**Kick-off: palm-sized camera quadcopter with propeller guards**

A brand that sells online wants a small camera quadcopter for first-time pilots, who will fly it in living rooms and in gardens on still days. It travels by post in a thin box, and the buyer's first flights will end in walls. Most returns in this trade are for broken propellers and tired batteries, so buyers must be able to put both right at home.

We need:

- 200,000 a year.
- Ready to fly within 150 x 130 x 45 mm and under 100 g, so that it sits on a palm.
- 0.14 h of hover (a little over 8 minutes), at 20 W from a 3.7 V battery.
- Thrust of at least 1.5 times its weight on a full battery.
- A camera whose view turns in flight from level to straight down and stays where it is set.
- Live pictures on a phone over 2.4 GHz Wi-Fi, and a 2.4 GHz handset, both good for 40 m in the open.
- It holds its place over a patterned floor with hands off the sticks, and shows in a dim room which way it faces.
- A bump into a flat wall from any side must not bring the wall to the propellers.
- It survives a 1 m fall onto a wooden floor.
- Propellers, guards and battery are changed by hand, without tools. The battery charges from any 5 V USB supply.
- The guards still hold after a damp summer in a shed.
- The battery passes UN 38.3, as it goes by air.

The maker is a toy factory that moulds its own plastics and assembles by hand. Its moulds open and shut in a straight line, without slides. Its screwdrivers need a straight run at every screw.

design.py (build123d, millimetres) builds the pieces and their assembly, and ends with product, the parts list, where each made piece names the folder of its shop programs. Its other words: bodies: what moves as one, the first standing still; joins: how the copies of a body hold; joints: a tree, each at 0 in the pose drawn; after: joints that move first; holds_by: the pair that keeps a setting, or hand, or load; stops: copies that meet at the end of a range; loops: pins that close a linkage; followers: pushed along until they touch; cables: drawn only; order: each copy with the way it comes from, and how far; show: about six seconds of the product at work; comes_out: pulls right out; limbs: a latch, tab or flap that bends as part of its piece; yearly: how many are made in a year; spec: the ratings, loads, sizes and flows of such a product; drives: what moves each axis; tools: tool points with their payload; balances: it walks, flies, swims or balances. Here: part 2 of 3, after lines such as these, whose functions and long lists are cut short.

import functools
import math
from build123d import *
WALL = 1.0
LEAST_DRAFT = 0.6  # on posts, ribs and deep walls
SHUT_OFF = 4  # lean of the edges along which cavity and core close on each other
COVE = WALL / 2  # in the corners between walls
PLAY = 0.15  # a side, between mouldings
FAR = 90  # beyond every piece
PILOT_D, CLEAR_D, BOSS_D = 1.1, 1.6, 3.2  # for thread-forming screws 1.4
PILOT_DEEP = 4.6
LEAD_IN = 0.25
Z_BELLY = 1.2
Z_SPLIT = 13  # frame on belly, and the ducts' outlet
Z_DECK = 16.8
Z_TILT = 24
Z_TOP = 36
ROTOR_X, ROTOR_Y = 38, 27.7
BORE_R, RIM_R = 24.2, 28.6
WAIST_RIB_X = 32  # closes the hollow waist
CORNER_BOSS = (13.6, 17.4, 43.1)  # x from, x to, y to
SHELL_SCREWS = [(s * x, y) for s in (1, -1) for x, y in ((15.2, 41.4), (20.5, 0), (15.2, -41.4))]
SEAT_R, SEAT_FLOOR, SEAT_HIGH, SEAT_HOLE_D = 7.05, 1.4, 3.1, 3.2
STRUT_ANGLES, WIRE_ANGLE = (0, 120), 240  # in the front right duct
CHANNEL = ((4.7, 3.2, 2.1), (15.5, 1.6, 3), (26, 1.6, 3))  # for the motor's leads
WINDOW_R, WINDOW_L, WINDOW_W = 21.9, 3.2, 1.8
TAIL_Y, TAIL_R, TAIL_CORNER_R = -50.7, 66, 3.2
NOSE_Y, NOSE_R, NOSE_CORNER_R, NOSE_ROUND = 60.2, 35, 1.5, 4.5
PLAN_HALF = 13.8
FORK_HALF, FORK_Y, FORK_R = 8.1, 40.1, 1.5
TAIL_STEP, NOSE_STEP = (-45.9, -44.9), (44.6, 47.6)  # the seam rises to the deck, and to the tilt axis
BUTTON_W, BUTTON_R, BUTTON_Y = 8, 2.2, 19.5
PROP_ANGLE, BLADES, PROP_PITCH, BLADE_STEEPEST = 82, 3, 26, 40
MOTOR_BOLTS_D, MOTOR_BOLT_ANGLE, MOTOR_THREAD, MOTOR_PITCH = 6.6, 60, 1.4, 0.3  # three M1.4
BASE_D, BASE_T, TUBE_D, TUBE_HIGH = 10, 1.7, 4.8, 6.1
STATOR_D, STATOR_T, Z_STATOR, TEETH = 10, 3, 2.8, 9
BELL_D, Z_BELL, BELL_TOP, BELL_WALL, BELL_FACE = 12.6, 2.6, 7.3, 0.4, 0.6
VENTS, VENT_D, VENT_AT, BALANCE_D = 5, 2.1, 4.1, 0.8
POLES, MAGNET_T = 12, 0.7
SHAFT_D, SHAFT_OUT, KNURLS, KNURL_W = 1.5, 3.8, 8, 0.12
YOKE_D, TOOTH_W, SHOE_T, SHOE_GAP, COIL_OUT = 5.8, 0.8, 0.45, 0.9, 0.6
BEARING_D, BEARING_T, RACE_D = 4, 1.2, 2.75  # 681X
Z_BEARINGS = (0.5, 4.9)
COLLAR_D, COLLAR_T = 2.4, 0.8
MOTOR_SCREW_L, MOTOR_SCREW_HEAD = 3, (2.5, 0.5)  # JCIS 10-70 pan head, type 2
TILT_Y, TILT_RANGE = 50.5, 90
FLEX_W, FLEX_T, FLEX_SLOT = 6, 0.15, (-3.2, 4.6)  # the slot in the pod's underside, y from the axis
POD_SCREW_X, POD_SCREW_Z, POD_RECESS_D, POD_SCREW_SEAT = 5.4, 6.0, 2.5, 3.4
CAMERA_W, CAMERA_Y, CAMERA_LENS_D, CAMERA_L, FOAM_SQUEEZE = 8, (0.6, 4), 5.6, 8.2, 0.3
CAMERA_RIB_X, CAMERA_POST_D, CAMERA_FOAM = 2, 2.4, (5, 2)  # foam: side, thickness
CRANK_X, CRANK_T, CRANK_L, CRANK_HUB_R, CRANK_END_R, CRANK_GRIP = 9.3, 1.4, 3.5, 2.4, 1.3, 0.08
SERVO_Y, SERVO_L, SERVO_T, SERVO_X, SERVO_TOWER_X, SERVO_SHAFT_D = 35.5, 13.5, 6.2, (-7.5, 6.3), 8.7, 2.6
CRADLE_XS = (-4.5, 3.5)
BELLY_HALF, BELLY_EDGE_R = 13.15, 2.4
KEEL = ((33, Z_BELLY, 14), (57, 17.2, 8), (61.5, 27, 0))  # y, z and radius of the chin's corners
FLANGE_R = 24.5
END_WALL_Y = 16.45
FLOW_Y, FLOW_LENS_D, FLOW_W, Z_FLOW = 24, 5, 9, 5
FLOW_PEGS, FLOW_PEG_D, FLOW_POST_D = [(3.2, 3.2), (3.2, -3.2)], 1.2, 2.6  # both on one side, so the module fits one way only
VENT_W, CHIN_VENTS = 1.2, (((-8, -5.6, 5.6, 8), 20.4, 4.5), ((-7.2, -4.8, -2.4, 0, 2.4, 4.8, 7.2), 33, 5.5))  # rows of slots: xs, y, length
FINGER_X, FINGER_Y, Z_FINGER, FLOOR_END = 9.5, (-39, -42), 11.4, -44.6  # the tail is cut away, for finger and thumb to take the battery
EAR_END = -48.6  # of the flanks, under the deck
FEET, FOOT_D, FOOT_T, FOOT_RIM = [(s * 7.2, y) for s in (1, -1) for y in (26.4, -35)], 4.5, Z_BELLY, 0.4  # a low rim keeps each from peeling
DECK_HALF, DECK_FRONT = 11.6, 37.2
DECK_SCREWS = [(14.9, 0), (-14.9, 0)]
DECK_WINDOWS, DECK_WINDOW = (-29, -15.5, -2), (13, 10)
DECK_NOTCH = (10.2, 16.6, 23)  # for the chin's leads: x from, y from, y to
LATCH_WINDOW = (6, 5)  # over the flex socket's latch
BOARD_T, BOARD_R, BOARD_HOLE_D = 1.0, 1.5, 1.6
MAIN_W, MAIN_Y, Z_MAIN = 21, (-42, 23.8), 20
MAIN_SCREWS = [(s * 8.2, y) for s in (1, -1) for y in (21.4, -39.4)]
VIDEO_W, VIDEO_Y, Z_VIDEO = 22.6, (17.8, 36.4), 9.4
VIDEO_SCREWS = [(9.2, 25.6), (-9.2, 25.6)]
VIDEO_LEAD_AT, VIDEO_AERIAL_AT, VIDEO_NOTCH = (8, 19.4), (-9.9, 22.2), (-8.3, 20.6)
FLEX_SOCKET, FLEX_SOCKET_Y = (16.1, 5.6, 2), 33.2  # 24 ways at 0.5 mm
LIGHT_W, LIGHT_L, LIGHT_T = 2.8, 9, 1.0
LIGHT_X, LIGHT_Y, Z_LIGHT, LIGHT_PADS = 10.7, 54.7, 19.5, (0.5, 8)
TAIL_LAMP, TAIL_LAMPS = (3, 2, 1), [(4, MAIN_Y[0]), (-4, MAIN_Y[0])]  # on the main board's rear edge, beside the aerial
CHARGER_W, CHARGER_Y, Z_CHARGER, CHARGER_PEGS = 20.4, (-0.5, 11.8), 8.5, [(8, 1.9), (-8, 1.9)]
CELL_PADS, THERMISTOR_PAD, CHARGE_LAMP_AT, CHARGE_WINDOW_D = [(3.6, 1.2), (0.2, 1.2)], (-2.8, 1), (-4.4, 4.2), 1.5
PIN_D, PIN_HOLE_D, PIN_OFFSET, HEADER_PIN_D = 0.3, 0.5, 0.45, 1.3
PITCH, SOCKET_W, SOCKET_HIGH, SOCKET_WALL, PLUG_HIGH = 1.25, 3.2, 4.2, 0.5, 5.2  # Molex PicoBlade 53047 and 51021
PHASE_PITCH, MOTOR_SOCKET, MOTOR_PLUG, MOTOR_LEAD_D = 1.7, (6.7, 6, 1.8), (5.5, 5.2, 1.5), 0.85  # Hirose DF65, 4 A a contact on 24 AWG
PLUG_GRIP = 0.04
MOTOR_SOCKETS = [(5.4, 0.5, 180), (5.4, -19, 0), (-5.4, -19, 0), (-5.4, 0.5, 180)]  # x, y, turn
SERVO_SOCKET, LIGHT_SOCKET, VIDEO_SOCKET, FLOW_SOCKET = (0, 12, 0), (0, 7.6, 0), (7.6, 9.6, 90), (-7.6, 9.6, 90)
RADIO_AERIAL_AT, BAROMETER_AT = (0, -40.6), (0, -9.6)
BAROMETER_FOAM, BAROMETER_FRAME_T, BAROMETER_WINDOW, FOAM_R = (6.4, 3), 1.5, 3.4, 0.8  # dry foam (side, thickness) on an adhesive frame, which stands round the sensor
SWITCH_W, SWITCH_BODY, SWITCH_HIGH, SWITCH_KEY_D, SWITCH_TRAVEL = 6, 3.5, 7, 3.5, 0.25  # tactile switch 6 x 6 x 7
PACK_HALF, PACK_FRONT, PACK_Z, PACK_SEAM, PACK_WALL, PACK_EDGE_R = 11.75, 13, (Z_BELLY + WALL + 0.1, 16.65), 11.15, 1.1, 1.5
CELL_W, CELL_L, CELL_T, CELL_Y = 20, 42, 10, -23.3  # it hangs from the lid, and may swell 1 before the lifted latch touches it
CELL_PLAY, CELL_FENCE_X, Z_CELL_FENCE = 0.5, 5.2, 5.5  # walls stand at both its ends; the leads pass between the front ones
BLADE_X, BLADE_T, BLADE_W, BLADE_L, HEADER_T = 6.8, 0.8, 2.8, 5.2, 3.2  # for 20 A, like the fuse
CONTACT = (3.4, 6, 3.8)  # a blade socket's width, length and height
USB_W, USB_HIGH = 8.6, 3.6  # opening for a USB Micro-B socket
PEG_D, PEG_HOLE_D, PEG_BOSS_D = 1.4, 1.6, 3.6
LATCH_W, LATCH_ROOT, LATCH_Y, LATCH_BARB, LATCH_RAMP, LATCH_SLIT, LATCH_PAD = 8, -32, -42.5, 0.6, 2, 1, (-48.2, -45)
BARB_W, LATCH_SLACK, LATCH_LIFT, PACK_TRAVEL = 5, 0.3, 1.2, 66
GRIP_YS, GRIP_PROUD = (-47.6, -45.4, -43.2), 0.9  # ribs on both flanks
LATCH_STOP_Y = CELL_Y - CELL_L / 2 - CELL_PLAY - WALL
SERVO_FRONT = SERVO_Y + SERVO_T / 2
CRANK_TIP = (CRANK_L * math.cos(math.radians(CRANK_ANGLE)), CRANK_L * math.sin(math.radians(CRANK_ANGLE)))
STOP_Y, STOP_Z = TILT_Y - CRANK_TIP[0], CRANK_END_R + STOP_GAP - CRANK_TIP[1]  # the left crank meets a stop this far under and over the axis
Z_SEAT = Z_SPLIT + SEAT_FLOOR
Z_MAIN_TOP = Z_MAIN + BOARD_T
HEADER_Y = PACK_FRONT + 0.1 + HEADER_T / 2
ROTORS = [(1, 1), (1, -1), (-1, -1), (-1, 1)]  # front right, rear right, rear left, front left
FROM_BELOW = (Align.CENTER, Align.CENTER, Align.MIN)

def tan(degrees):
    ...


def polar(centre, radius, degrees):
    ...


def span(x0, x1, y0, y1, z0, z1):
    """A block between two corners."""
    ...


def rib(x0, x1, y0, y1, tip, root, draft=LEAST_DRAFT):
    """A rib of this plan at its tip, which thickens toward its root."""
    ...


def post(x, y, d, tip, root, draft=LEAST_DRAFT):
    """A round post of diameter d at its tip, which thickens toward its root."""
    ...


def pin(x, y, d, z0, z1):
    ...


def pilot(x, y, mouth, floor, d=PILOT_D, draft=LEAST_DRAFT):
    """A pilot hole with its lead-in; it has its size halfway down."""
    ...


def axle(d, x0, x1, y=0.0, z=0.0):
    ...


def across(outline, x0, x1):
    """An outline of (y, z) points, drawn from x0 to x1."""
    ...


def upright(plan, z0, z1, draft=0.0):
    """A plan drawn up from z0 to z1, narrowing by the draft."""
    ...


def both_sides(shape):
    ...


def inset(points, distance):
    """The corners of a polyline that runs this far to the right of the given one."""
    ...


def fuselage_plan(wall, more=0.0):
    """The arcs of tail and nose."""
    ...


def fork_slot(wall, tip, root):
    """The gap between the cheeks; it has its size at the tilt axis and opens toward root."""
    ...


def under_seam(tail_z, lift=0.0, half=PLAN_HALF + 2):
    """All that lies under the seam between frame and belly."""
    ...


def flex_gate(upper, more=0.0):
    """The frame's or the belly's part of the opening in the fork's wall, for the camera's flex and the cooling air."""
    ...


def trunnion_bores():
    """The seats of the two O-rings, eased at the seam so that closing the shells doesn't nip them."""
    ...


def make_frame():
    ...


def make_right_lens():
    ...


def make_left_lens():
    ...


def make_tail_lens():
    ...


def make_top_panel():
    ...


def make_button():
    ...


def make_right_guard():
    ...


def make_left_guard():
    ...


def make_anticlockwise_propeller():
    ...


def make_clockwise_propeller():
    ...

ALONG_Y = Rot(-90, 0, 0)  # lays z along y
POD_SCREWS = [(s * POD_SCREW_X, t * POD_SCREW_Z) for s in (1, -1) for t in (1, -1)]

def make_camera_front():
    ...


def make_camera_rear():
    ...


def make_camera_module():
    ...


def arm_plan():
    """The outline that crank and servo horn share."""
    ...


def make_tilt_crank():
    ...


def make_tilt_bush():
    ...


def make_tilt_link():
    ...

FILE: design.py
def make_servo_case():  # about its output's axis
    with BuildPart() as case:
        add(span(*SERVO_X, SERVO_T / 2 - SERVO_L, SERVO_T / 2, -SERVO_T / 2, SERVO_T / 2))
        fillet(case.edges().filter_by(Axis.X), 0.4)
        add(axle(SERVO_T - 0.4, SERVO_X[1], SERVO_TOWER_X))
        add(axle(SERVO_SHAFT_D + 0.06, SERVO_X[1] - 2, SERVO_TOWER_X), mode=Mode.SUBTRACT)
    return case.part


def make_servo_horn():  # with the output shaft
    with BuildPart() as horn:
        extrude(arm_plan(), amount=CRANK_T, dir=(0, 0, 1))
        add(pin(0, 0, SERVO_SHAFT_D, SERVO_X[1] - 2 - CRANK_X, 0))
    return horn.part


# ---------------------------------------------------------------- belly and deck

@functools.cache
def belly_hull(wall=0.0):
    """The belly, solid; with a wall, the room in it, which is open at the tail."""
    keel = inset([(TAIL_Y - 5, Z_BELLY), *[corner[:2] for corner in KEEL]], -wall)
    high = KEEL[-1][1] - 1 + wall / 2
    half = lambda z: BELLY_HALF - wall + (z - Z_SPLIT) * tan(LEAST_DRAFT)
    with BuildPart() as hull:
        with BuildSketch(Plane.YZ) as side:
            Polygon(*keel, (keel[-1][0], FAR), (keel[0][0], FAR), align=None)
            for corner, (_, _, radius) in zip(keel[1:-1], KEEL):
                fillet(side.vertices().sort_by_distance((*corner, 0))[0], radius - wall)
        extrude(amount=PLAN_HALF + 1, both=True)
        with BuildSketch(Plane.XZ):
            Polygon((half(0), 0), (half(high), high), (-half(high), high), (-half(0), 0), align=None)
        extrude(amount=FAR, both=True, mode=Mode.INTERSECT)
        fillet([e for e in hull.edges() if abs(e.center().X) > FORK_HALF and e.center().Z < high - 0.1 and e.center().Y > keel[0][0] + 0.1], BELLY_EDGE_R - wall)
        ends = [Pos(0, 0, z) * fuselage_plan(wall + (Z_TILT - z) * tan(LEAST_DRAFT)).face() for z in (0, high + 1)]
        plan = Solid.make_loft([end.outer_wire() for end in ends], True)
        add(plan + span(-FAR, FAR, -FAR, 0, 0, high + 1) if wall else plan, mode=Mode.INTERSECT)
        add(fork_slot(wall, high + 1, 0), mode=Mode.SUBTRACT)
        if wall == WALL:  # a cove where the fork's wall stands on the chin
            fillet([e for e in hull.edges() if abs(e.center().X) < CRANK_X and FORK_Y - 2 * WALL < e.center().Y < LIGHT_Y and max((e @ 0).Z, (e @ 1).Z) < high - 1], COVE)
    return hull.part


def belly_flange():
    with BuildSketch() as plan:
        Rectangle(2 * CORNER_BOSS[1], 2 * CORNER_BOSS[2])
        fillet(plan.vertices(), 1)
        Rectangle(2 * (WAIST_RIB_X + WALL), ROTOR_Y)
        with GridLocations(2 * ROTOR_X, 2 * ROTOR_Y, 2, 2):
            Circle(FLANGE_R, mode=Mode.SUBTRACT)
    with BuildPart() as flange:
        add(upright(plan.sketch, Z_SPLIT - WALL - COVE, Z_SPLIT))
        # thinned from below, which leaves a cove against each flank
        with BuildSketch(Plane.XZ):
            with Locations((BELLY_HALF - 0.03, Z_SPLIT - WALL)):
                RectangleRounded(FAR, Z_SPLIT, COVE, align=(Align.MIN, Align.MAX))
            mirror(about=Plane.YZ)
        extrude(amount=FAR, both=True, mode=Mode.SUBTRACT)
    return flange.part


def finger_openings():
    return both_sides(across([(-FAR, 0), (FINGER_Y[0], 0), (FINGER_Y[1], Z_FINGER), (-FAR, Z_FINGER)], FINGER_X, PLAN_HALF))


def behind_ears():
    return across([(-FAR, 0), *[(EAR_END + (Z_DECK - z) * tan(SHUT_OFF), z) for z in (0, Z_TOP)], (-FAR, Z_TOP)], -PLAN_HALF - 1, PLAN_HALF + 1)


def chin_vents():
    with BuildPart() as slots:
        with BuildSketch():
            for xs, y, length in CHIN_VENTS:
                with Locations(*[(x, y) for x in xs]):
                    SlotOverall(length, VENT_W, rotation=90)
        extrude(amount=Z_VIDEO)
    return slots.part


@functools.cache
def make_belly():
    floor = Z_BELLY + WALL / 2
    with BuildPart() as ribs:
        add(post(0, FLOW_Y, FLOW_LENS_D + 2 * WALL + 0.2, Z_FLOW, floor))
        for x, y in FLOW_PEGS:
            add(post(x, FLOW_Y + y, FLOW_POST_D, Z_FLOW, floor))
            add(pin(x, FLOW_Y + y, FLOW_PEG_D, Z_FLOW, Z_FLOW + 1.4))
        chamfer(ribs.edges().group_by(Axis.Z)[-1], LEAD_IN)
        add([post(x, y, BOSS_D, Z_VIDEO, floor) for x, y in VIDEO_SCREWS])
        # slots for the light boards, and the stop for the level camera
        add(both_sides(rib(FORK_HALF, PLAN_HALF, LIGHT_Y - WALL - PLAY, NOSE_Y, Z_LIGHT, Z_SPLIT)))
        add(both_sides(span(FORK_HALF, PLAN_HALF, LIGHT_Y + LIGHT_T + PLAY, NOSE_Y, Z_LIGHT, Z_LIGHT + 2.8)))
        add(both_sides(span(CRANK_X + CRANK_T + 0.3, PLAN_HALF, LIGHT_Y - WALL - PLAY, LIGHT_Y - PLAY, Z_LIGHT, Z_LIGHT + 2.8)))
        add(rib(-FORK_HALF, -CRANK_X - CRANK_T, STOP_Y - WALL / 2, STOP_Y + WALL / 2, Z_TILT - STOP_Z, Z_VIDEO))
        add(belly_hull(WALL / 2), mode=Mode.INTERSECT)
    with BuildPart() as belly:
        add(belly_flange() - fork_slot(WALL / 2, Z_TILT, 0))
        add(belly_hull())
        add(belly_hull(WALL), mode=Mode.SUBTRACT)
        add(under_seam(Z_DECK), mode=Mode.INTERSECT)
        add(ribs.part)
        add(rib(-BLADE_X - 3, BLADE_X + 3, END_WALL_Y, END_WALL_Y + WALL, Z_DECK, floor))  # backs the battery's header and carries the deck
        fillet(belly.edges().filter_by_position(Axis.Z, floor, floor + WALL).filter_by_position(Axis.Y, END_WALL_Y - COVE, END_WALL_Y + WALL + COVE), COVE)
        add([post(x, y, BOSS_D, Z_DECK, Z_SPLIT) for x, y in DECK_SCREWS])
        add(both_sides(span(WAIST_RIB_X - PLAY - WALL, WAIST_RIB_X - PLAY, -2.4, 2.4, Z_SPLIT, Z_SPLIT + 1.5)))  # locate the frame
        chamfer(belly.edges().filter_by_position(Axis.Z, Z_SPLIT + 1.4, Z_SPLIT + 1.6).filter_by(lambda e: abs(e.center().X) > ROTOR_X / 2), LEAD_IN)
        add([pilot(x, y, Z_DECK, Z_SPLIT - 0.2) for x, y in DECK_SCREWS], mode=Mode.SUBTRACT)
        add([pilot(x, y, Z_VIDEO, Z_VIDEO - PILOT_DEEP) for x, y in VIDEO_SCREWS], mode=Mode.SUBTRACT)
        add([pin(x, y, CLEAR_D, Z_SPLIT - 2, Z_SPLIT + 1) for x, y in SHELL_SCREWS], mode=Mode.SUBTRACT)
        add(pin(0, FLOW_Y, FLOW_LENS_D + 0.2, 0, Z_VIDEO), mode=Mode.SUBTRACT)
        add(chin_vents(), mode=Mode.SUBTRACT)
        add(trunnion_bores(), mode=Mode.SUBTRACT)
        add(flex_gate(False), mode=Mode.SUBTRACT)
        add([post(x, y, FOOT_D + 2 * (PLAY + WALL), Z_BELLY - FOOT_RIM, Z_BELLY) - pin(x, y, FOOT_D + 2 * PLAY, 0, Z_BELLY) for x, y in FEET])
        # window for the battery's barb; behind it floor and flanks are open, and lay bare the release pad and the grips
        add(span(-BARB_W / 2 - 0.5, BARB_W / 2 + 0.5, LATCH_Y - LATCH_SLACK, LATCH_Y + LATCH_RAMP + 0.4, 0, Z_BELLY + 2 * WALL), mode=Mode.SUBTRACT)
        add(span(-FINGER_X, FINGER_X, -FAR, FLOOR_END, 0, Z_BELLY + 2 * WALL), mode=Mode.SUBTRACT)
        add(finger_openings(), mode=Mode.SUBTRACT)
        add(behind_ears(), mode=Mode.SUBTRACT)
    return belly.part


def make_deck():
    top, rear, seat = Z_DECK + WALL, SERVO_FRONT - SERVO_L - PLAY, Z_TILT - SERVO_T / 2
    with BuildPart() as deck:
        with BuildSketch(Plane.XY.offset(Z_DECK)):
            with Locations((0, (TAIL_Y + DECK_FRONT) / 2)):
                RectangleRounded(2 * DECK_HALF, DECK_FRONT - TAIL_Y, 2.5)
            with Locations((0, TAIL_STEP[0] - 0.1)):  # the tail lies between frame and belly
                Rectangle(2 * BELLY_HALF, 10, align=(Align.CENTER, Align.MAX))
            add(fuselage_plan(0.1), mode=Mode.INTERSECT)
            SlotCenterToCenter(2 * DECK_SCREWS[0][0], BOSS_D + 0.8)
            with Locations(*[(0, y) for y in DECK_WINDOWS]):
                RectangleRounded(*DECK_WINDOW, 2, mode=Mode.SUBTRACT)
            with Locations((sum(CRADLE_XS) / 2, FLEX_SOCKET_Y - 1)):
                RectangleRounded(*LATCH_WINDOW, 1, mode=Mode.SUBTRACT)
            with Locations((0, HEADER_Y)):
                RectangleRounded(2 * BLADE_X + 4, HEADER_T + 0.3, 0.2, mode=Mode.SUBTRACT)
                with GridLocations(2 * BLADE_X, 1, 2, 1):  # its blades go down through these
                    Rectangle(BLADE_T + 1, HEADER_T / 2 + BLADE_L + 0.4, align=(Align.CENTER, Align.MAX), mode=Mode.SUBTRACT)
            with Locations(*[(s * (DECK_NOTCH[0] + 2), (DECK_NOTCH[1] + DECK_NOTCH[2]) / 2) for s in (1, -1)]):
                RectangleRounded(4, DECK_NOTCH[2] - DECK_NOTCH[1], 1, mode=Mode.SUBTRACT)
        extrude(amount=WALL)
        add([post(x, y, BOSS_D, Z_MAIN, top) for x, y in MAIN_SCREWS])
        add([post(x, y, BOSS_D + 0.2, Z_VIDEO + BOARD_T, Z_DECK) for x, y in VIDEO_SCREWS])  # press the video board on its bosses
        # the servo's cradle, open to the left: the servo slides along it onto the link
        for x in CRADLE_XS:
            add(rib(x - WALL / 2, x + WALL / 2, rear - WALL, DECK_FRONT - 0.5, seat, top))
            add(span(x - WALL / 2, x + WALL / 2, rear - WALL, rear, seat, seat + 2.5))
        add(rib(SERVO_X[1] + PLAY, SERVO_X[1] + PLAY + WALL, rear + 2.5, rear + 6, seat + 2.5, top))
        add([pilot(x, y, Z_MAIN, Z_DECK) for x, y in MAIN_SCREWS], mode=Mode.SUBTRACT)
        add([pin(x, y, CLEAR_D, Z_VIDEO, top) for x, y in DECK_SCREWS], mode=Mode.SUBTRACT)
        add([post(x, y, CLEAR_D - 0.1, Z_VIDEO + BOARD_T, top) for x, y in VIDEO_SCREWS], mode=Mode.SUBTRACT)
    return deck.part


def make_foot():  # a pad under the belly, which takes a landing straight from the battery
    with BuildPart() as foot:
        Cylinder(FOOT_D / 2, FOOT_T, align=FROM_BELOW)
    return foot.part


# ---------------------------------------------------------------- battery cartridge

def pack_block(way, wall=0.0):
    """The lower (-1) or upper (1) half of the case, solid; with a wall, the room in it."""
    with BuildPart() as block:
        for z in (PACK_SEAM, PACK_Z[way > 0] - way * wall):
            less = wall + abs(z - PACK_SEAM) * tan(LEAST_DRAFT)
            half, radius = PACK_HALF - less, TAIL_R - less
            corner = TAIL_Y + TAIL_R - math.sqrt(radius**2 - half**2)
            with BuildSketch(Plane.XY.offset(z)) as plan:
                with BuildLine():
                    ThreePointArc((-half, corner), (0, TAIL_Y + less), (half, corner))
                    Polyline((half, corner), (half, PACK_FRONT - less), (-half, PACK_FRONT - less), (-half, corner))
                make_face()
                fillet(plan.vertices(), PACK_EDGE_R + 0.3 - less)
        loft(ruled=True)
        fillet(block.edges().group_by(Axis.Z)[-(way > 0)], PACK_EDGE_R - wall)
    return block.part


def pack_half(way):
    with BuildPart() as tray:
        add(pack_block(way))
        add(pack_block(way, PACK_WALL), mode=Mode.SUBTRACT)
        # openings for the blades and the charging socket, half in each tray
        with BuildSketch(Plane.XZ.offset(-PACK_FRONT)):
            with Locations((0, PACK_SEAM)):
                RectangleRounded(USB_W, USB_HIGH, 1.2)
            with Locations((BLADE_X, PACK_SEAM), (-BLADE_X, PACK_SEAM)):
                Rectangle(BLADE_T + 0.7, BLADE_W + 0.8)
        extrude(amount=PACK_WALL + 0.05, mode=Mode.SUBTRACT)
    return tray.part


def make_battery_tray():
    floor, half = PACK_Z[0], LATCH_W / 2
    with BuildPart() as tray:
        add(pack_half(-1))
        for x, y in CHARGER_PEGS:  # a boss under the board, and a peg through it into the lid
            add(post(x, y, BOSS_D - 0.2, Z_CHARGER, floor + PACK_WALL))
            add(pin(x, y, PEG_D, Z_CHARGER, Z_CHARGER + 2.8))
            add(rib(x - WALL / 2, x + WALL / 2, CHARGER_Y[1] - 2, PACK_FRONT - PACK_WALL / 2, Z_CHARGER, floor + PACK_WALL / 2))
        chamfer(tray.edges().group_by(Axis.Z)[-1], LEAD_IN)
        # the latch: a tongue in the floor with a barb and a ribbed release pad
        with BuildSketch():
            with Locations((0, LATCH_ROOT)):
                Rectangle(LATCH_W + 2 * LATCH_SLIT, LATCH_ROOT - LATCH_PAD[0] + LATCH_SLIT, align=(Align.CENTER, Align.MAX))
                Rectangle(LATCH_W, LATCH_ROOT - LATCH_PAD[0], align=(Align.CENTER, Align.MAX), mode=Mode.SUBTRACT)
        extrude(amount=floor + PACK_WALL + 0.2, mode=Mode.SUBTRACT)
        barb = Z_BELLY + WALL - LATCH_BARB
        add(across([(LATCH_Y, floor), (LATCH_Y, barb), (LATCH_Y + 0.3, barb), (LATCH_Y + LATCH_RAMP, floor)], -BARB_W / 2, BARB_W / 2))
        for y in (LATCH_PAD[0], LATCH_PAD[1] - WALL):
            add(span(-half, half, y, y + WALL, Z_BELLY, floor))
        for y in GRIP_YS:
            add(both_sides(rib(PACK_HALF - PACK_WALL / 2, PACK_HALF + GRIP_PROUD, y - 0.4, y + 0.4, floor + PACK_EDGE_R + 0.2, PACK_SEAM)))
    return tray.part


def make_battery_lid():
    with BuildPart() as lid:
        add(pack_half(1))
        for x, y in CHARGER_PEGS:
            add(post(x, y, PEG_BOSS_D, Z_CHARGER + BOARD_T, PACK_Z[1] - PACK_WALL))
            add(pilot(x, y, Z_CHARGER + BOARD_T, Z_CHARGER + 4.5, PEG_HOLE_D), mode=Mode.SUBTRACT)
        # a cross wall locates the lid's tail in the tray, and stops the latch short of the cell
        half, roof = PACK_HALF - PACK_WALL, PACK_Z[1] - PACK_WALL / 2
        add(rib(0.25 - half, half - 0.25, LATCH_STOP_Y, LATCH_STOP_Y + WALL, PACK_Z[0] + PACK_WALL + LATCH_LIFT, roof))
        add(rib(-half - 0.2, half + 0.2, LATCH_STOP_Y - 0.1, LATCH_STOP_Y + WALL + 0.1, PACK_SEAM, roof))
        # two walls keep the cell off the board's edge
        fence = CELL_Y + CELL_L / 2 + CELL_PLAY
        add(both_sides(rib(CELL_FENCE_X, half - 0.25, fence, fence + WALL, Z_CELL_FENCE, roof)))
        add(both_sides(rib(half - 1, half + 0.2, fence - 0.1, fence + WALL + 0.1, PACK_SEAM, roof)))
        add(pin(*CHARGE_LAMP_AT, CHARGE_WINDOW_D, PACK_SEAM, PACK_Z[1]), mode=Mode.SUBTRACT)
    return lid.part


def make_cell():
    with BuildPart() as cell:
        Box(CELL_W, CELL_L, CELL_T, align=(Align.CENTER, Align.CENTER, Align.MAX))
        fillet(cell.edges().filter_by(Axis.Y), 2)
    return cell.part


def make_blade_socket():
    width, length, high = CONTACT
    with BuildPart() as socket:
        Box(width, length, high, align=(Align.CENTER, Align.MAX, Align.MIN))
        add(span(-BLADE_T / 2, BLADE_T / 2, 1 - length, 0, PACK_SEAM - Z_CHARGER - BOARD_T - BLADE_W / 2 - 0.1, high - 0.4), mode=Mode.SUBTRACT)
        chamfer([e for e in socket.edges().filter_by(Axis.Z).group_by(Axis.Y)[-1] if abs(e.center().X) < BLADE_T], 0.5)  # lead-in for the blade
    return socket.part


def make_battery_header():
    """Hangs under the main board; its origin is on the board's underside."""
    z = PACK_SEAM - Z_MAIN
    with BuildPart() as header:
        add(span(-BLADE_X - 1.8, BLADE_X + 1.8, -HEADER_T / 2, HEADER_T / 2, z - BLADE_W, 0))
        add(span(1.8 - BLADE_X, BLADE_X - 1.8, -HEADER_T, HEADER_T / 2 - WALL, z - BLADE_W + WALL, -WALL), mode=Mode.SUBTRACT)
        for x in (BLADE_X, -BLADE_X):
            add(span(x - BLADE_T / 2, x + BLADE_T / 2, -HEADER_T / 2 - BLADE_L, 0, z - BLADE_W / 2, z + BLADE_W / 2))
            add(pin(x, 0, HEADER_PIN_D, 0, BOARD_T + 0.8))
        chamfer(header.edges().group_by(Axis.Y)[0], 0.2)
    return header.part


# ---------------------------------------------------------------- boards, plugs and sensors

def ways(count, place=(0, 0, 0), pitch=PITCH):
    """The pins of a socket that stands at (x, y, turn)."""
    return [polar(place[:2], (k - (count - 1) / 2) * pitch, place[2]) for k in range(count)]


def board(width, ys, holes, thickness=BOARD_T, radius=BOARD_R, notch=None):
    with BuildPart() as plate:
        with BuildSketch() as outline:
            with Locations((0, sum(ys) / 2)):
                Rectangle(width, ys[1] - ys[0])
            if notch:
                with Locations(notch):
                    Rectangle(width, width, align=Align.MAX, mode=Mode.SUBTRACT)
            fillet(outline.vertices(), radius)
            for d, places in holes:
                with Locations(*places):
                    Circle(d / 2, mode=Mode.SUBTRACT)
        extrude(amount=thickness)
    return plate.part


TWO_WAY, THREE_WAY, FOUR_WAY = [LIGHT_SOCKET], [SERVO_SOCKET], [VIDEO_SOCKET, FLOW_SOCKET]  # plugs of one size have one pin-out
HEADER_PINS = [(BLADE_X, HEADER_Y), (-BLADE_X, HEADER_Y)]
LIGHT_HOLES = [(s * LIGHT_PADS[0], LIGHT_PADS[1]) for s in (1, -1)]


def make_main_board():
    pins = [p for count, places in ((2, TWO_WAY), (3, THREE_WAY), (4, FOUR_WAY)) for place in places for p in ways(count, place)]
    return board(MAIN_W, MAIN_Y, [(BOARD_HOLE_D, MAIN_SCREWS), (PIN_HOLE_D, [*pins, RADIO_AERIAL_AT]), (HEADER_PIN_D + 0.2, HEADER_PINS)])


def make_video_board():
    return board(VIDEO_W, VIDEO_Y, [(BOARD_HOLE_D, VIDEO_SCREWS), (PIN_HOLE_D, [*ways(4, (*VIDEO_LEAD_AT, 0)), VIDEO_AERIAL_AT])], radius=1, notch=VIDEO_NOTCH)


def make_light_board():
    return board(LIGHT_W, (0, LIGHT_L), [(PIN_HOLE_D, LIGHT_HOLES)], LIGHT_T, 0.5)


def make_battery_board():
    return board(CHARGER_W, CHARGER_Y, [(PEG_HOLE_D, CHARGER_PEGS), (HEADER_PIN_D + 0.2, CELL_PADS), (PIN_HOLE_D, [THERMISTOR_PAD])], radius=1)


def plug_body(count, z1):
    length = (count - 1) * PITCH + 3 - 2 * SOCKET_WALL
    with BuildPart() as body:
        with Locations((0, PIN_OFFSET, WALL)):
            Box(length, SOCKET_W - 2 * SOCKET_WALL, z1 - WALL, align=FROM_BELOW)
        add(span(-0.5, 0.5, 0, PIN_OFFSET + SOCKET_W / 2, SOCKET_HIGH / 2, z1))  # key
    return body.part


def socket(count):
    with BuildPart() as housing:
        with Locations((0, PIN_OFFSET)):
            Box((count - 1) * PITCH + 3, SOCKET_W, SOCKET_HIGH, align=FROM_BELOW)
        add(plug_body(count, PLUG_HIGH), mode=Mode.SUBTRACT)
        add([pin(x, y, PIN_D, -BOARD_T - 0.6, SOCKET_HIGH - 1) for x, y in ways(count)])
    return housing.part


def plug(count):
    with BuildPart() as housing:
        add(plug_body(count, PLUG_HIGH))
        chamfer(housing.edges().group_by(Axis.Z)[0], LEAD_IN)
        with Locations((0, PIN_OFFSET, SOCKET_HIGH + 0.3)):  # grip
            Box((count - 1) * PITCH + 3, SOCKET_W - 2 * SOCKET_WALL, PLUG_HIGH - SOCKET_HIGH - 0.3, align=FROM_BELOW)
        add([pin(x, y, PIN_D, 0, SOCKET_HIGH - 0.8) for x, y in ways(count)], mode=Mode.SUBTRACT)
    return housing.part


def make_motor_plug(less=0.0):
    """It is pressed into its socket from above; its leads leave toward +y, and two ears key it."""
    width, length, high = MOTOR_PLUG[0] - less, *MOTOR_PLUG[1:]
    floor, front = MOTOR_SOCKET[2] - high, MOTOR_SOCKET[1] / 2
    with BuildPart() as housing:
        add(span(-width / 2, width / 2, front - length, front, floor, floor + high))
        add(span(-width / 2 - 0.3, width / 2 + 0.3, 0.5, 1.7, floor + high / 2, floor + high))
    return housing.part


def make_motor_socket():
    with BuildPart() as housing:
        Box(*MOTOR_SOCKET, align=FROM_BELOW)
        add(make_motor_plug(PLUG_GRIP), mode=Mode.SUBTRACT)
        chamfer(housing.edges().filter_by(Axis.X).group_by(Axis.Z)[-1].sort_by(Axis.Y)[1], 0.3)  # lead-in
    return housing.part


def make_flex_socket():
    with BuildPart() as housing:
        Box(*FLEX_SOCKET, align=FROM_BELOW)
        add(span(-6.3, 6.3, 0, FLEX_SOCKET[1], 0.7, 1.2), mode=Mode.SUBTRACT)  # mouth for a flex 12.5 wide
    return housing.part


def make_tail_lamp():  # shines toward -y
    with BuildPart() as lamp:
        Box(*TAIL_LAMP, align=(Align.CENTER, Align.MIN, Align.MIN))
    return lamp.part


def make_switch_body():
    with BuildPart() as body:
        Box(SWITCH_W, SWITCH_W, SWITCH_BODY, align=FROM_BELOW)
        with GridLocations(SWITCH_W + 1.5, 4.5, 2, 2):
            Box(1.5, 0.7, 0.3, align=FROM_BELOW)
        add(pin(0, 0, SWITCH_KEY_D + 0.1, SWITCH_BODY - 1 - SWITCH_TRAVEL, SWITCH_BODY), mode=Mode.SUBTRACT)
    return body.part


def make_switch_key():
    with BuildPart() as key:
        add(pin(0, 0, SWITCH_KEY_D, SWITCH_BODY - 1, SWITCH_HIGH))
        chamfer(key.edges().group_by(Axis.Z)[-1], 0.15)
    return key.part


def foam_pad(side, thickness, window=0.0):
    with BuildPart() as foam:
        with BuildSketch():
            RectangleRounded(side, side, FOAM_R)
            if window:
                RectangleRounded(window, window, FOAM_R / 2, mode=Mode.SUBTRACT)
        extrude(amount=thickness)
    return foam.part


def make_barometer_frame():
    return foam_pad(BAROMETER_FOAM[0], BAROMETER_FRAME_T, BAROMETER_WINDOW)


def make_barometer_foam():
    return foam_pad(*BAROMETER_FOAM)


def make_camera_foam():
    return foam_pad(*CAMERA_FOAM)


def make_flow_module():
    with BuildPart() as module:
        Box(FLOW_W, FLOW_W, 0.8, align=FROM_BELOW)
        Box(FLOW_W / 2, FLOW_W / 2, 1.4, align=FROM_BELOW)
        add(pin(0, 0, FLOW_LENS_D, Z_BELLY + 0.3 - Z_FLOW, 0))
        add(Solid.make_cone(1.8, 0.8, 0.7, Plane((0, 0, Z_BELLY + 0.3 - Z_FLOW))), mode=Mode.SUBTRACT)
        add([pin(x, y, FLOW_PEG_D + PLAY, 0, 2) for x, y in FLOW_PEGS], mode=Mode.SUBTRACT)
    return module.part


# ---------------------------------------------------------------- motors and screws

BOLT_PLACES = [polar((0, 0), MOTOR_BOLTS_D / 2, MOTOR_BOLT_ANGLE + 120 * k) for k in range(3)]


def tube(outer, inner, z0, z1):
    with BuildPart() as ring:
        with BuildSketch(Plane.XY.offset(z0)):
            Circle(outer / 2)
            Circle(inner / 2, mode=Mode.SUBTRACT)
        extrude(amount=z1 - z0)
    return ring.part

def make_motor_base():
    with BuildPart() as base:
        Cylinder(BASE_D / 2, BASE_T, align=FROM_BELOW)
        chamfer(base.edges().filter_by(GeomType.CIRCLE), LEAD_IN)
        Cylinder(TUBE_D / 2, TUBE_HIGH, align=FROM_BELOW)
        add([pin(0, 0, BEARING_D - 0.7, 0, TUBE_HIGH), pin(0, 0, BEARING_D, 0, Z_BEARINGS[0] + BEARING_T), pin(0, 0, BEARING_D, Z_BEARINGS[1], TUBE_HIGH)], mode=Mode.SUBTRACT)
        add([pin(x, y, MOTOR_THREAD, 0, BASE_T) for x, y in BOLT_PLACES], mode=Mode.SUBTRACT)
    return base.part


@functools.cache
def make_motor_stator():
    with BuildPart() as stack:
        with BuildSketch(Plane.XY.offset(Z_STATOR)):
            Circle(STATOR_D / 2)
            Circle(STATOR_D / 2 - SHOE_T, mode=Mode.SUBTRACT)
            with PolarLocations(STATOR_D / 2, TEETH, 180 / TEETH):
                Rectangle(4 * SHOE_T, SHOE_GAP, mode=Mode.SUBTRACT)
            with PolarLocations((YOKE_D + STATOR_D - 2 * SHOE_T) / 4, TEETH):
                Rectangle((STATOR_D - YOKE_D) / 2, TOOTH_W)
            Circle(YOKE_D / 2)
            Circle(TUBE_D / 2, mode=Mode.SUBTRACT)
        extrude(amount=STATOR_T)
    return stack.part


def make_motor_winding():
    inner, outer = YOKE_D / 2 + 0.05, STATOR_D / 2 - SHOE_T - 0.25
    with BuildPart() as coil:
        for radius in (inner, outer):
            with BuildSketch(Plane.YZ.offset(radius)):
                with Locations((0, Z_STATOR + STATOR_T / 2)):
                    RectangleRounded(2 * radius * tan(180 / TEETH) - 0.3, STATOR_T + 2 * COIL_OUT, COIL_OUT)
        loft(ruled=True)
        add(span(0, STATOR_D, -TOOTH_W / 2, TOOTH_W / 2, Z_STATOR, Z_STATOR + STATOR_T), mode=Mode.SUBTRACT)
    with BuildPart() as winding:
        with PolarLocations(0, TEETH):
            add(coil.part)
        add(tube(YOKE_D + 0.9, YOKE_D + 0.3, Z_STATOR - COIL_OUT - 0.1, Z_STATOR - 0.25))  # crossovers from coil to coil
    return winding.part


def make_motor_bell():
    with BuildPart() as bell:
        add(pin(0, 0, BELL_D, Z_BELL, BELL_TOP))
        fillet(bell.edges().group_by(Axis.Z)[-1], 0.7)
        add(pin(0, 0, BELL_D - 2 * BELL_WALL, Z_BELL, BELL_TOP - BELL_FACE), mode=Mode.SUBTRACT)
        add(pin(0, 0, COLLAR_D, TUBE_HIGH, BELL_TOP))
        with Locations((0, 0, BELL_TOP)):
            with PolarLocations(VENT_AT, VENTS):
                Cylinder(VENT_D / 2, 3 * BELL_FACE, mode=Mode.SUBTRACT)
            with PolarLocations(VENT_AT + 0.9, 1, 180 / VENTS):
                Cylinder(BALANCE_D / 2, 3 * BELL_FACE, mode=Mode.SUBTRACT)
        add(pin(0, 0, SHAFT_D, 0, BELL_TOP), mode=Mode.SUBTRACT)
    return bell.part


def make_motor_magnets():
    outer = BELL_D - 2 * BELL_WALL
    with BuildPart() as ring:
        add(tube(outer, outer - 2 * MAGNET_T, Z_STATOR - 0.1, Z_STATOR + STATOR_T + 0.1))
        with PolarLocations(outer / 2 - MAGNET_T, POLES):
            Box(MAGNET_T, 0.3, 2 * BELL_TOP, mode=Mode.SUBTRACT)
    return ring.part


def make_motor_shaft():  # with its retaining collar and knurled end
    with BuildPart() as shaft:
        add(pin(0, 0, SHAFT_D, Z_BEARINGS[0] - COLLAR_T - 0.2, BELL_TOP + SHAFT_OUT))
        chamfer(shaft.edges().filter_by(GeomType.CIRCLE), 0.15)
        add(pin(0, 0, COLLAR_D, Z_BEARINGS[0] - COLLAR_T, Z_BEARINGS[0]))
        with BuildSketch(Plane.XY.offset(BELL_TOP + 0.5)):
            with PolarLocations(SHAFT_D / 2, KNURLS, 10):
                Rectangle(KNURL_W, KNURL_W, rotation=45)
        extrude(amount=SHAFT_OUT, mode=Mode.SUBTRACT)
    return shaft.part


def make_bearing_outer():
    return tube(BEARING_D, RACE_D + 0.03, 0, BEARING_T)


def make_bearing_inner():
    return tube(RACE_D - 0.03, SHAFT_D, 0, BEARING_T)


def screw(d, length, head_d, head_high, point):
    """A pan head screw with a cross recess."""
    with BuildPart() as body:
        with BuildSketch(Plane.XZ):
            tip = 0.1 * d if point > d / 2 else d / 2 - point
            Polygon((0, -length), (tip, -length), (d / 2, point - length), (d / 2, 0), (head_d / 2, 0), (head_d / 2, 0.55 * head_high), (0.35 * head_d, head_high), (0, head_high), align=None)
        revolve(axis=Axis.Z)
        with BuildSketch(Plane.XY.offset(0.4 * head_high)):
            Rectangle(0.55 * head_d, 0.12 * head_d)
            Rectangle(0.12 * head_d, 0.55 * head_d)
        extrude(amount=head_high, mode=Mode.SUBTRACT)
    return body.part


def tapping_screw(d, length):
    return screw(d, length, 1.9 * d, 0.83 * d, 0.8 * d)


def make_motor_screw():
    return screw(MOTOR_THREAD, MOTOR_SCREW_L, *MOTOR_SCREW_HEAD, 0.15)


# ---------------------------------------------------------------- places

ROTOR_NAMES = ["front right", "rear right", "rear left", "front left"]
UPSIDE_DOWN = Rot(180, 0, 0)
POD = Pos(0, TILT_Y, Z_TILT)
SEATS = [Pos(sx * ROTOR_X, sy * ROTOR_Y, Z_SEAT) * Rot(0, 0, 90 - 90 * sx) for sx, sy in ROTORS]
PROPELLERS = [Pos(sx * ROTOR_X, sy * ROTOR_Y, Z_SEAT + BELL_TOP) * Rot(0, 0, PROP_ANGLE) for sx, sy in ROTORS]


def arm_place(y, side=1):
    """The right crank and the horn point forward and down; the left crank, which only meets the stops, back and down."""
    return Location(Plane((side * CRANK_X, y, Z_TILT), x_dir=(0, side * CRANK_TIP[0], CRANK_TIP[1]), z_dir=(side, 0, 0)))


def on_main(x, y, turn=0):
    return Pos(x, y, Z_MAIN_TOP) * Rot(0, 0, turn)


# ---------------------------------------------------------------- wiring

def lead(d, finish, points, first, last, bodies=None):
    """One wire through its points, leaving along first and arriving along last."""
    points = [Vector(p) for p in points]
    headings = [Vector(first), *[(b - a).normalized() + (c - b).normalized() for a, b, c in zip(points, points[1:], points[2:])], Vector(last)]
    return {"d": d, "finish": finish, "through": [[body, [round(v, 2) for v in p], [round(v, 3) for v in h.normalized()]] for body, p, h in zip(bodies or ["frame"] * len(points), points, headings)]}


def loom(d, colours, starts, first, course, side_by_side, place):
    """Wires from their starts, side by side along a course, and down into the plug at place."""
    pins, wires = ways(len(colours), place), []
    for k, colour in enumerate(colours):
        shift = Vector(side_by_side) * d * 1.1 * (k - (len(colours) - 1) / 2)
        wires.append(lead(d, f"{colour} plastic", [starts[k], *[Vector(p) + shift for p in course], (*pins[k], Z_MAIN_TOP + PLUG_HIGH)], first, (0, 0, -1)))
    return wires


def motor_leads(k):
    """Three thin-walled 24 AWG leads: under the wide strut, up the hollow waist and into the plug, with a loop that lets it be lifted to the top opening."""
    (sx, sy), (x, y, _) = ROTORS[k], MOTOR_SOCKETS[k]
    wires = []
    for n, colour in zip((-1, 0, 1), ("red", "black", "blue")):
        along = lambda radius, aside, z: (*polar(polar((ROTOR_X, ROTOR_Y), radius, WIRE_ANGLE), aside, WIRE_ANGLE + 90), z)
        packed = (0.27 if n else -0.27, Z_SPLIT + 1.85 + 0.66 * n)
        course = [along(BASE_D / 2, 0.9 * n, Z_SEAT + 0.2), along(CHANNEL[1][0], *packed), along(WINDOW_R, *packed), along(BORE_R + 1.2, *packed)]
        course += [(px, py, pz + n) for px, py, pz in ((22.6, 3.6, 16), (18.6, 4.2, 19.6))]
        end, mouth = abs(x) - n * PHASE_PITCH, sy * y - MOTOR_SOCKET[1] / 2
        course += [(13.4, 3.6, 24 + n), (10, -1.6, 28 + n), (end + 1.5, mouth - 4.6, 26.4)] if sy > 0 else [(13.4, 5.6, 24 + n), (9.6, 8.6, 29 + n), (end + 0.8, mouth - 4.4, 25.6)]
        course.append((end, mouth, Z_MAIN_TOP + MOTOR_SOCKET[2] - MOTOR_PLUG[2] / 2))
        heading = polar((0, 0), 1, WIRE_ANGLE)
        wires.append(lead(MOTOR_LEAD_D, f"{colour} plastic", [(sx * px, sy * py, pz) for px, py, pz in course], (sx * heading[0], sy * heading[1], 0), (0, sy, 0)))
    return wires


def light_leads(side):
    """Two 32 AWG leads; each shares a contact of the plug with the other light's."""
    wires = []
    for pole, colour, (contact, _) in zip((1, -1), ("red", "black"), ways(2, LIGHT_SOCKET)):  # plus is the right pad of either board, and the plug's left contact
        end, n = side * contact + 0.2, pole * side
        course = [(LIGHT_X + n * LIGHT_PADS[0], LIGHT_Y, Z_LIGHT + LIGHT_PADS[1]), (11.4 + 0.23 * n, 48.5, 27.6), (11.2 + 0.23 * n, 44, 27.8), (9.8 + 0.25 * n, 34, 28.6),
                  (6.8 + 0.25 * n, 24, 28.8), (5 + 0.25 * n, 16, 29 - 0.3 * n), (end + 0.7, LIGHT_SOCKET[1] + 2.2, 28.7 - 0.4 * n), (end, LIGHT_SOCKET[1], Z_MAIN_TOP + PLUG_HIGH)]
        wires.append(lead(0.4, f"{colour} plastic", [(side * x, y, z) for x, y, z in course], (0, -1, 0), (0, 0, -1)))
    return wires


# Rails
#   VBAT  3.0 to 4.2 V, 5.6 A in hover and 15.6 A in bursts: cell > two 20 AWG leads > battery board (20 A fuse, protection, USB charger) > blades > main board
#         the protection's two switches have 6 mOhm at the most, hot and with their copper, so it opens at 20 A at the least; the cell's thermistor has a third lead
#   VSW   VBAT through the main board's power switch, 0.3 A: servo and lights
#   3V3   step-up converter to 3.8 V and a 1 A regulator on the main board, steady from a 2.5 V cell up: video board (0.3 A, 0.5 in peaks), flow module and, through a bead, processor, gyro, barometer and radio (0.1 A)
# Loads
#   each motor   its own controller and three half-bridges on the main board, 2 A in hover and 3.7 A in bursts, by three 24 AWG leads and a 4 A plug; no encoder or brake
#   tilt servo   VSW, ground and a pulse from the processor, by three leads and a plug; its potentiometer is inside
#   video board  3V3, ground and a serial pair, by four leads; it feeds the camera 2.8 and 1.2 V through the flex
#   flow module  3V3, ground and a serial pair, by four leads; lights: two leads each into one two-way plug, switched together with the tail lamps by one transistor
#   button       wakes the processor, which latches the rails; a long press, or the handset's stop key, cuts the four drives
# Cooling: the rotors' wash enters by the intakes in the ducts, passes both boards, and leaves by the chin's vents and the fork
cables = [
    *[wire for k in range(4) for wire in motor_leads(k)],
    *light_leads(1), *light_leads(-1),
    *loom(0.45, ("brown", "red", "orange"), [(-6.2 + 0.5 * k, SERVO_FRONT - SERVO_L, Z_TILT + 2) for k in range(3)], (0, -1, 0), [(-4.8, 20.5, 27), (-1.6, 15.4, 28.6)], (1, 0, 0), SERVO_SOCKET),
    *loom(0.45, ("red", "black", "yellow", "white"), [(x, y, Z_VIDEO + BOARD_T) for x, y in ways(4, (*VIDEO_LEAD_AT, 0))], (0, 0, 1),
          [(10.2, 19.4, 14.6), (11.4, 18, 18), (11.6, 14.6, 23.4), (10.2, 11, 28.2)], (0, 1, 0), VIDEO_SOCKET),
    *loom(0.45, ("red", "black", "yellow", "white"), [(-FLOW_W / 2, FLOW_Y - 3.9 + 0.5 * k, Z_FLOW + 0.5) for k in range(4)], (-1, 0, 0),
          [(-8, 19.8, 7.2), (-10.2, 19.2, 10), (-10.9, 19, 14.6), (-11.4, 18, 18), (-11.6, 14.6, 23.4), (-10.2, 11, 28.2)], (0, 1, 0), FLOW_SOCKET),
    # the camera's flex, 6 wide and 12.5 at its tail: down through the pod's slot, and back in a free bow through the fork's wall into its socket; the tilt only bends it, at R3 or more
    lead(FLEX_T, "#c8821e plastic", [(0, TILT_Y + CAMERA_Y[0] + FLEX_T, Z_TILT - CAMERA_W / 2), (0, FORK_Y, 12), (0, FLEX_SOCKET_Y + 2, Z_VIDEO + BOARD_T + 0.95)], (0, 0, -1), (0, -1, 0), ["camera", "frame", "frame"]),
    *[lead(d, f"{colour} plastic", [(x, CELL_Y + CELL_L / 2, 14), (x, y, Z_CHARGER + BOARD_T)], (0, 1, -0.2), (0, 0, -1), ["battery"] * 2)
      for (x, y), d, colour in zip([*CELL_PADS, THERMISTOR_PAD], (1.1, 1.1, 0.45), ("red", "black", "yellow"))],
    # quarter-wave aerials of the radio and of the Wi-Fi
    lead(0.5, "white plastic", [(*RADIO_AERIAL_AT, Z_MAIN_TOP), (0, -38.4, 29.5), (0, -34, 31), (0, -16.5, 31.4)], (0, 0, 1), (0, 1, 0)),
    lead(0.5, "white plastic", [(*VIDEO_AERIAL_AT, Z_VIDEO + BOARD_T), (-11.2, 21.2, 15.5), (-12.6, 17, 19), (-16, 9, 18.6), (-17.6, -2, 20.5)], (0, 0, 1), (0, -1, 0)),
]

# ---------------------------------------------------------------- product

GREY, BLACK = "#55575a plastic", "#1c1d1f plastic"
MOTOR = "brushless outrunner motor 1003, 15000 KV, 1 cell, 4 A peak, knurled shaft 1.5 in two ball bearings, with 24 AWG leads"
SERVO = "micro servo 1.7 g, 3.7 V, coreless motor, plastic gears 200:1, potentiometer, 0.015 N m, with horn"
SWITCH = "tactile switch 6 x 6 x 7, surface mount, 1.6 N"
MOTOR_FIXED = lambda k: [f"Motor base-{k}", f"Motor stator-{k}", f"Motor winding-{k}", f"Motor bearing outer ring-{2 * k - 1}", f"Motor bearing outer ring-{2 * k}"]
MOTOR_TURNING = lambda k: [f"Motor bell-{k}", f"Motor magnets-{k}", f"Motor shaft-{k}", f"Motor bearing inner ring-{2 * k - 1}", f"Motor bearing inner ring-{2 * k}"]
PROPELLER_OF = ["Anticlockwise propeller-1", "Clockwise propeller-1", "Anticlockwise propeller-2", "Clockwise propeller-2"]
LENSES = ["Right light lens-1", "Left light lens-1", "Tail light lens-1"]
UP, DOWN = [0, 0, 1], [0, 0, -1]


def copies(name, count, first=1):
    return [f"{name}-{k}" for k in range(first, first + count)]


def put(names, way=None, travel=30):
    return {"put": [names] if isinstance(names, str) else names, **({"from": way, "travel": travel} if way else {})}


def moulded(folder, material, finish):
    return {"folder": folder, "material": material, "finish": finish}


def bought(name, material, finish, grams, **more):
    return {"bought": name, "material": material, "finish": finish, "grams": grams, **more}


def spin(degrees):
    return {f"{name} rotor": degrees for name in ROTOR_NAMES}


if __name__ == "__main__":
    base, stator, winding, bell, magnets, shaft = make_motor_base(), make_motor_stator(), make_motor_winding(), make_motor_bell(), make_motor_magnets(), make_motor_shaft()
    outer, inner, motor_screw, foot, light_board = make_bearing_outer(), make_bearing_inner(), make_motor_screw(), make_foot(), make_light_board()
    anticlockwise, clockwise, blade_socket = make_anticlockwise_propeller(), make_clockwise_propeller(), make_blade_socket()
    socket2, socket3, socket4, plug2, plug3, plug4 = socket(2), socket(3), socket(4), plug(2), plug(3), plug(4)
    motor_socket, motor_plug = make_motor_socket(), make_motor_plug()
    crank, bush = make_tilt_crank(), make_tilt_bush()
    shell_screw, board_screw, long_screw, pod_screw = tapping_screw(1.4, 5), tapping_screw(1.4, 4), tapping_screw(1.4, 12), tapping_screw(1.2, 6)
    assembly = Compound(children=[
        Location() * make_frame(),  # Duct frame-1
        Location() * make_belly(),  # Belly-1
        Location() * make_deck(),  # Deck-1
        Location() * make_top_panel(),  # Top panel-1
        Location() * make_button(),  # Button-1
        Location() * make_right_guard(),  # Right guard-1
        Location() * make_left_guard(),  # Left guard-1
        Location() * make_right_lens(),  # Right light lens-1
        Location() * make_left_lens(),  # Left light lens-1
        Location() * make_tail_lens(),  # Tail light lens-1
        *[Pos(x, y) * foot for x, y in FEET],  # Foot
        *[place * anticlockwise for place in PROPELLERS[0::2]],  # Anticlockwise propeller
        *[place * clockwise for place in PROPELLERS[1::2]],  # Clockwise propeller
        *[seat * base for seat in SEATS],  # Motor base
        *[seat * stator for seat in SEATS],  # Motor stator
        *[seat * winding for seat in SEATS],  # Motor winding
        *[seat * bell for seat in SEATS],  # Motor bell
        *[seat * magnets for seat in SEATS],  # Motor magnets
        *[seat * shaft for seat in SEATS],  # Motor shaft
        *[seat * Pos(0, 0, z) * outer for seat in SEATS for z in Z_BEARINGS],  # Motor bearing outer ring
        *[seat * Pos(0, 0, z) * inner for seat in SEATS for z in Z_BEARINGS],  # Motor bearing inner ring
        *[seat * Pos(x, y, -SEAT_FLOOR) * UPSIDE_DOWN * motor_screw for seat in SEATS for x, y in BOLT_PLACES],  # Motor screw
        POD * make_camera_front(),  # Camera front shell-1
        POD * make_camera_rear(),  # Camera rear shell-1
        POD * ALONG_Y * make_camera_module(),  # Camera module-1
        POD * ALONG_Y * Pos(0, 0, CAMERA_Y[0] - CAMERA_FOAM[1]) * make_camera_foam(),  # Camera foam-1
        *[POD * ALONG_Y * Pos(x, z, -POD_SCREW_SEAT) * UPSIDE_DOWN * pod_screw for x, z in POD_SCREWS],  # Camera screw
        *[POD * Pos(side * (FORK_HALF + WALL / 2), 0) * Rot(0, 90, 0) * bush for side in (1, -1)],  # Tilt bush
        *[arm_place(TILT_Y, side) * crank for side in (1, -1)],  # Tilt crank
        Pos(0, SERVO_Y + CRANK_TIP[0], Z_TILT + CRANK_TIP[1]) * make_tilt_link(),  # Tilt link-1
        Pos(0, SERVO_Y, Z_TILT) * make_servo_case(),  # Servo case-1
        arm_place(SERVO_Y) * make_servo_horn(),  # Servo horn-1
        Pos(0, 0, Z_MAIN) * make_main_board(),  # Main board-1
        *[on_main(*place) * motor_socket for place in MOTOR_SOCKETS],  # Motor socket
        *[on_main(*place) * motor_plug for place in MOTOR_SOCKETS],  # Motor plug
        *[on_main(*place) * socket2 for place in TWO_WAY],  # Two-way socket
        *[on_main(*place) * plug2 for place in TWO_WAY],  # Two-way plug
        *[on_main(*place) * socket3 for place in THREE_WAY],  # Three-way socket
        *[on_main(*place) * plug3 for place in THREE_WAY],  # Three-way plug
        *[on_main(*place) * socket4 for place in FOUR_WAY],  # Four-way socket
        *[on_main(*place) * plug4 for place in FOUR_WAY],  # Four-way plug
        on_main(0, BUTTON_Y) * make_switch_body(),  # Switch body-1
        on_main(0, BUTTON_Y) * make_switch_key(),  # Switch key-1
        *[on_main(*place) * make_tail_lamp() for place in TAIL_LAMPS],  # Tail lamp
        on_main(*BAROMETER_AT) * make_barometer_frame(),  # Barometer frame-1
        on_main(*BAROMETER_AT) * Pos(0, 0, BAROMETER_FRAME_T) * make_barometer_foam(),  # Barometer foam-1
        Pos(0, HEADER_Y, Z_MAIN) * make_battery_header(),  # Battery header-1
        Pos(0, 0, Z_VIDEO) * make_video_board(),  # Video board-1
        Pos(0, FLEX_SOCKET_Y, Z_VIDEO + BOARD_T) * make_flex_socket(),  # Flex socket-1
        Pos(0, FLOW_Y, Z_FLOW) * make_flow_module(),  # Flow module-1
        *[Location(Plane((s * LIGHT_X, LIGHT_Y, Z_LIGHT), x_dir=(-1, 0, 0), z_dir=(0, 1, 0))) * light_board for s in (1, -1)],  # Light board
        Location() * make_battery_tray(),  # Battery tray-1
        Location() * make_battery_lid(),  # Battery lid-1
        Pos(0, CELL_Y, PACK_Z[1] - PACK_WALL) * make_cell(),  # Cell-1
        Pos(0, 0, Z_CHARGER) * make_battery_board(),  # Battery board-1
        *[Pos(s * BLADE_X, CHARGER_Y[1], Z_CHARGER + BOARD_T) * blade_socket for s in (1, -1)],  # Blade socket
        *[Pos(x, y, Z_SPLIT - WALL) * UPSIDE_DOWN * shell_screw for x, y in SHELL_SCREWS],  # Shell screw
        *[Pos(x, y, Z_DECK + WALL) * board_screw for x, y in DECK_SCREWS],  # Short screw
        *[Pos(x, y, Z_MAIN_TOP) * board_screw for x, y in MAIN_SCREWS],  # Short screw
        *[Pos(x, y, Z_DECK + WALL) * long_screw for x, y in VIDEO_SCREWS],  # Long screw
    ])

product = {
    "name": "Mini camera quadcopter with ducts and propeller guards",
    "yearly": 200000,
    "balances": True,
    "pieces": {
        "Duct frame": moulded("duct_frame", "ABS", GREY),
        "Belly": moulded("belly", "ABS", GREY),
        "Deck": moulded("deck", "ABS", GREY),
        "Top panel": moulded("top_panel", "ABS", BLACK),
        "Button": moulded("button", "ABS", GREY),
        "Right guard": moulded("right_guard", "PP", "#38393b plastic"),  # impact copolymer with carbon black; it takes up no water, so the clips keep their catch
        "Left guard": moulded("left_guard", "PP", "#38393b plastic"),
        "Right light lens": moulded("right_light_lens", "PC", "#7ff3f0 plastic"),
        "Left light lens": moulded("left_light_lens", "PC", "#7ff3f0 plastic"),
        "Tail light lens": moulded("tail_light_lens", "PC", "#d3261f plastic"),
        "Anticlockwise propeller": moulded("anticlockwise_propeller", "PA6", "#414244 plastic"),
        "Clockwise propeller": moulded("clockwise_propeller", "PA6", "#414244 plastic"),
        "Camera front shell": moulded("camera_front_shell", "ABS", BLACK),
        "Camera rear shell": moulded("camera_rear_shell", "ABS", BLACK),
        "Tilt crank": moulded("tilt_crank", "acetal (POM)", "white plastic"),
        "Battery tray": moulded("battery_tray", "ABS", GREY),
        "Battery lid": moulded("battery_lid", "ABS", GREY),
        "Tilt link": {"folder": "tilt_link", "material": "stainless steel 304", "finish": "stainless steel"},
        "Foot": {"folder": "foot", "material": "rubber EPDM", "finish": "black rubber"},
        "Barometer frame": {"folder": "barometer_frame", "material": "foam", "finish": "grey foam"},
        "Barometer foam": {"folder": "barometer_foam", "material": "foam", "finish": "black foam"},
        "Camera foam": {"folder": "camera_foam", "material": "foam", "finish": "black foam"},
        "Main board": {"folder": "main_board", "material": "FR4", "finish": "green plastic"},
        "Video board": {"folder": "video_board", "material": "FR4", "finish": "blue plastic"},
        "Light board": {"folder": "light_board", "material": "FR4", "finish": "white plastic"},
        "Battery board": {"folder": "battery_board", "material": "FR4", "finish": "green plastic"},
        "Motor base": bought(MOTOR, "aluminium", "black anodised", 0.36, threads=[{"male": False, "d": MOTOR_THREAD, "pitch": MOTOR_PITCH, "from": [x, y, 0], "to": [x, y, BASE_T]} for x, y in BOLT_PLACES]),
        "Motor stator": bought(MOTOR, "electrical steel", "steel", 0.7),
        "Motor winding": bought(MOTOR, "copper", "copper", 0.6),
        "Motor bell": bought(MOTOR, "steel", "#8a8c8f paint", 0.75),
        "Motor magnets": bought(MOTOR, "bonded neodymium", "nickel", 0.45),
        "Motor shaft": bought(MOTOR, "hardened steel", "steel", 0.18),
        "Motor bearing outer ring": bought(MOTOR, "bearing steel", "steel", 0.05),
        "Motor bearing inner ring": bought(MOTOR, "bearing steel", "steel", 0.03),
        "Servo case": bought(SERVO, "ABS", BLACK, 1.6),
        "Servo horn": bought(SERVO, "acetal", "white plastic", 0.1),
        "Camera module": bought("camera module 8 x 8, 2 megapixel, 2.8 V 0.15 W, with lens and 24-way flex 6 wide", "PC", "black plastic", 0.6),
        "Flow module": bought("optical flow sensor module with lens, 3.3 V 0.05 W, serial output", "FR4", "black plastic", 0.4),
        "Cell": bought("lithium polymer pouch cell 102040, 3.7 V, 800 mAh, 20 C, with a 10k thermistor under its wrap, three leads", "lithium polymer", "aluminium", 17.5),
        "Tail lamp": bought("side-view light-emitting diode 3 x 2 x 1, red, 2 V 10 mA", "PC", "#d3261f plastic", 0.01),
        "Battery header": bought("battery blade header, 2 poles, blades 2.8 x 0.8, 20 A, right angle", "PA6 and plated brass", "black plastic", 0.9),
        "Blade socket": bought("battery blade socket for blades 2.8 x 0.8, 1 pole, 20 A, surface mount", "plated phosphor bronze", "gold", 0.3),
        "Tilt bush": {"bought": "ORING 3x1", "material": "rubber EPDM"},  # 70 Shore A, with silicone grease
        "Motor socket": bought("wire-to-board power socket 1.7 mm, 3 ways, 4 A, keyed, surface mount", "LCP", "black plastic", 0.08),
        "Motor plug": bought("wire-to-board power plug 1.7 mm, 3 ways, 4 A, keyed, crimped", "PBT", "white plastic", 0.07),
        "Two-way socket": bought("wire-to-board socket 1.25 mm, 2 ways, keyed, upright", "PA6", "white plastic", 0.05),
        "Two-way plug": bought("wire-to-board plug 1.25 mm, 2 ways, keyed, crimped", "PA6", "white plastic", 0.04),
        "Three-way socket": bought("wire-to-board socket 1.25 mm, 3 ways, keyed, upright", "PA6", "white plastic", 0.07),
        "Three-way plug": bought("wire-to-board plug 1.25 mm, 3 ways, keyed, crimped", "PA6", "white plastic", 0.05),
        "Four-way socket": bought("wire-to-board socket 1.25 mm, 4 ways, keyed, upright", "PA6", "white plastic", 0.09),
        "Four-way plug": bought("wire-to-board plug 1.25 mm, 4 ways, keyed, crimped", "PA6", "white plastic", 0.06),
        "Flex socket": bought("flex cable socket 0.5 mm, 24 ways, surface mount", "PA6", "white plastic", 0.25),
        "Switch body": bought(SWITCH, "pa6", "black plastic", 0.25),
        "Switch key": bought(SWITCH, "pom", "black plastic", 0.05),
        "Motor screw": bought("pan head screw M1.4 x 3, cross recess, with nylon locking patch", "steel", "blackened steel", 0.05, threads=[{"male": True, "d": MOTOR_THREAD, "pitch": MOTOR_PITCH, "from": [0, 0, 0], "to": [0, 0, -MOTOR_SCREW_L]}]),
        "Camera screw": {"bought": "TAPPING 1.2x6"},
        "Shell screw": {"bought": "TAPPING 1.4x5"},
        "Short screw": {"bought": "TAPPING 1.4x4"},
        "Long screw": {"bought": "TAPPING 1.4x12"},
    },
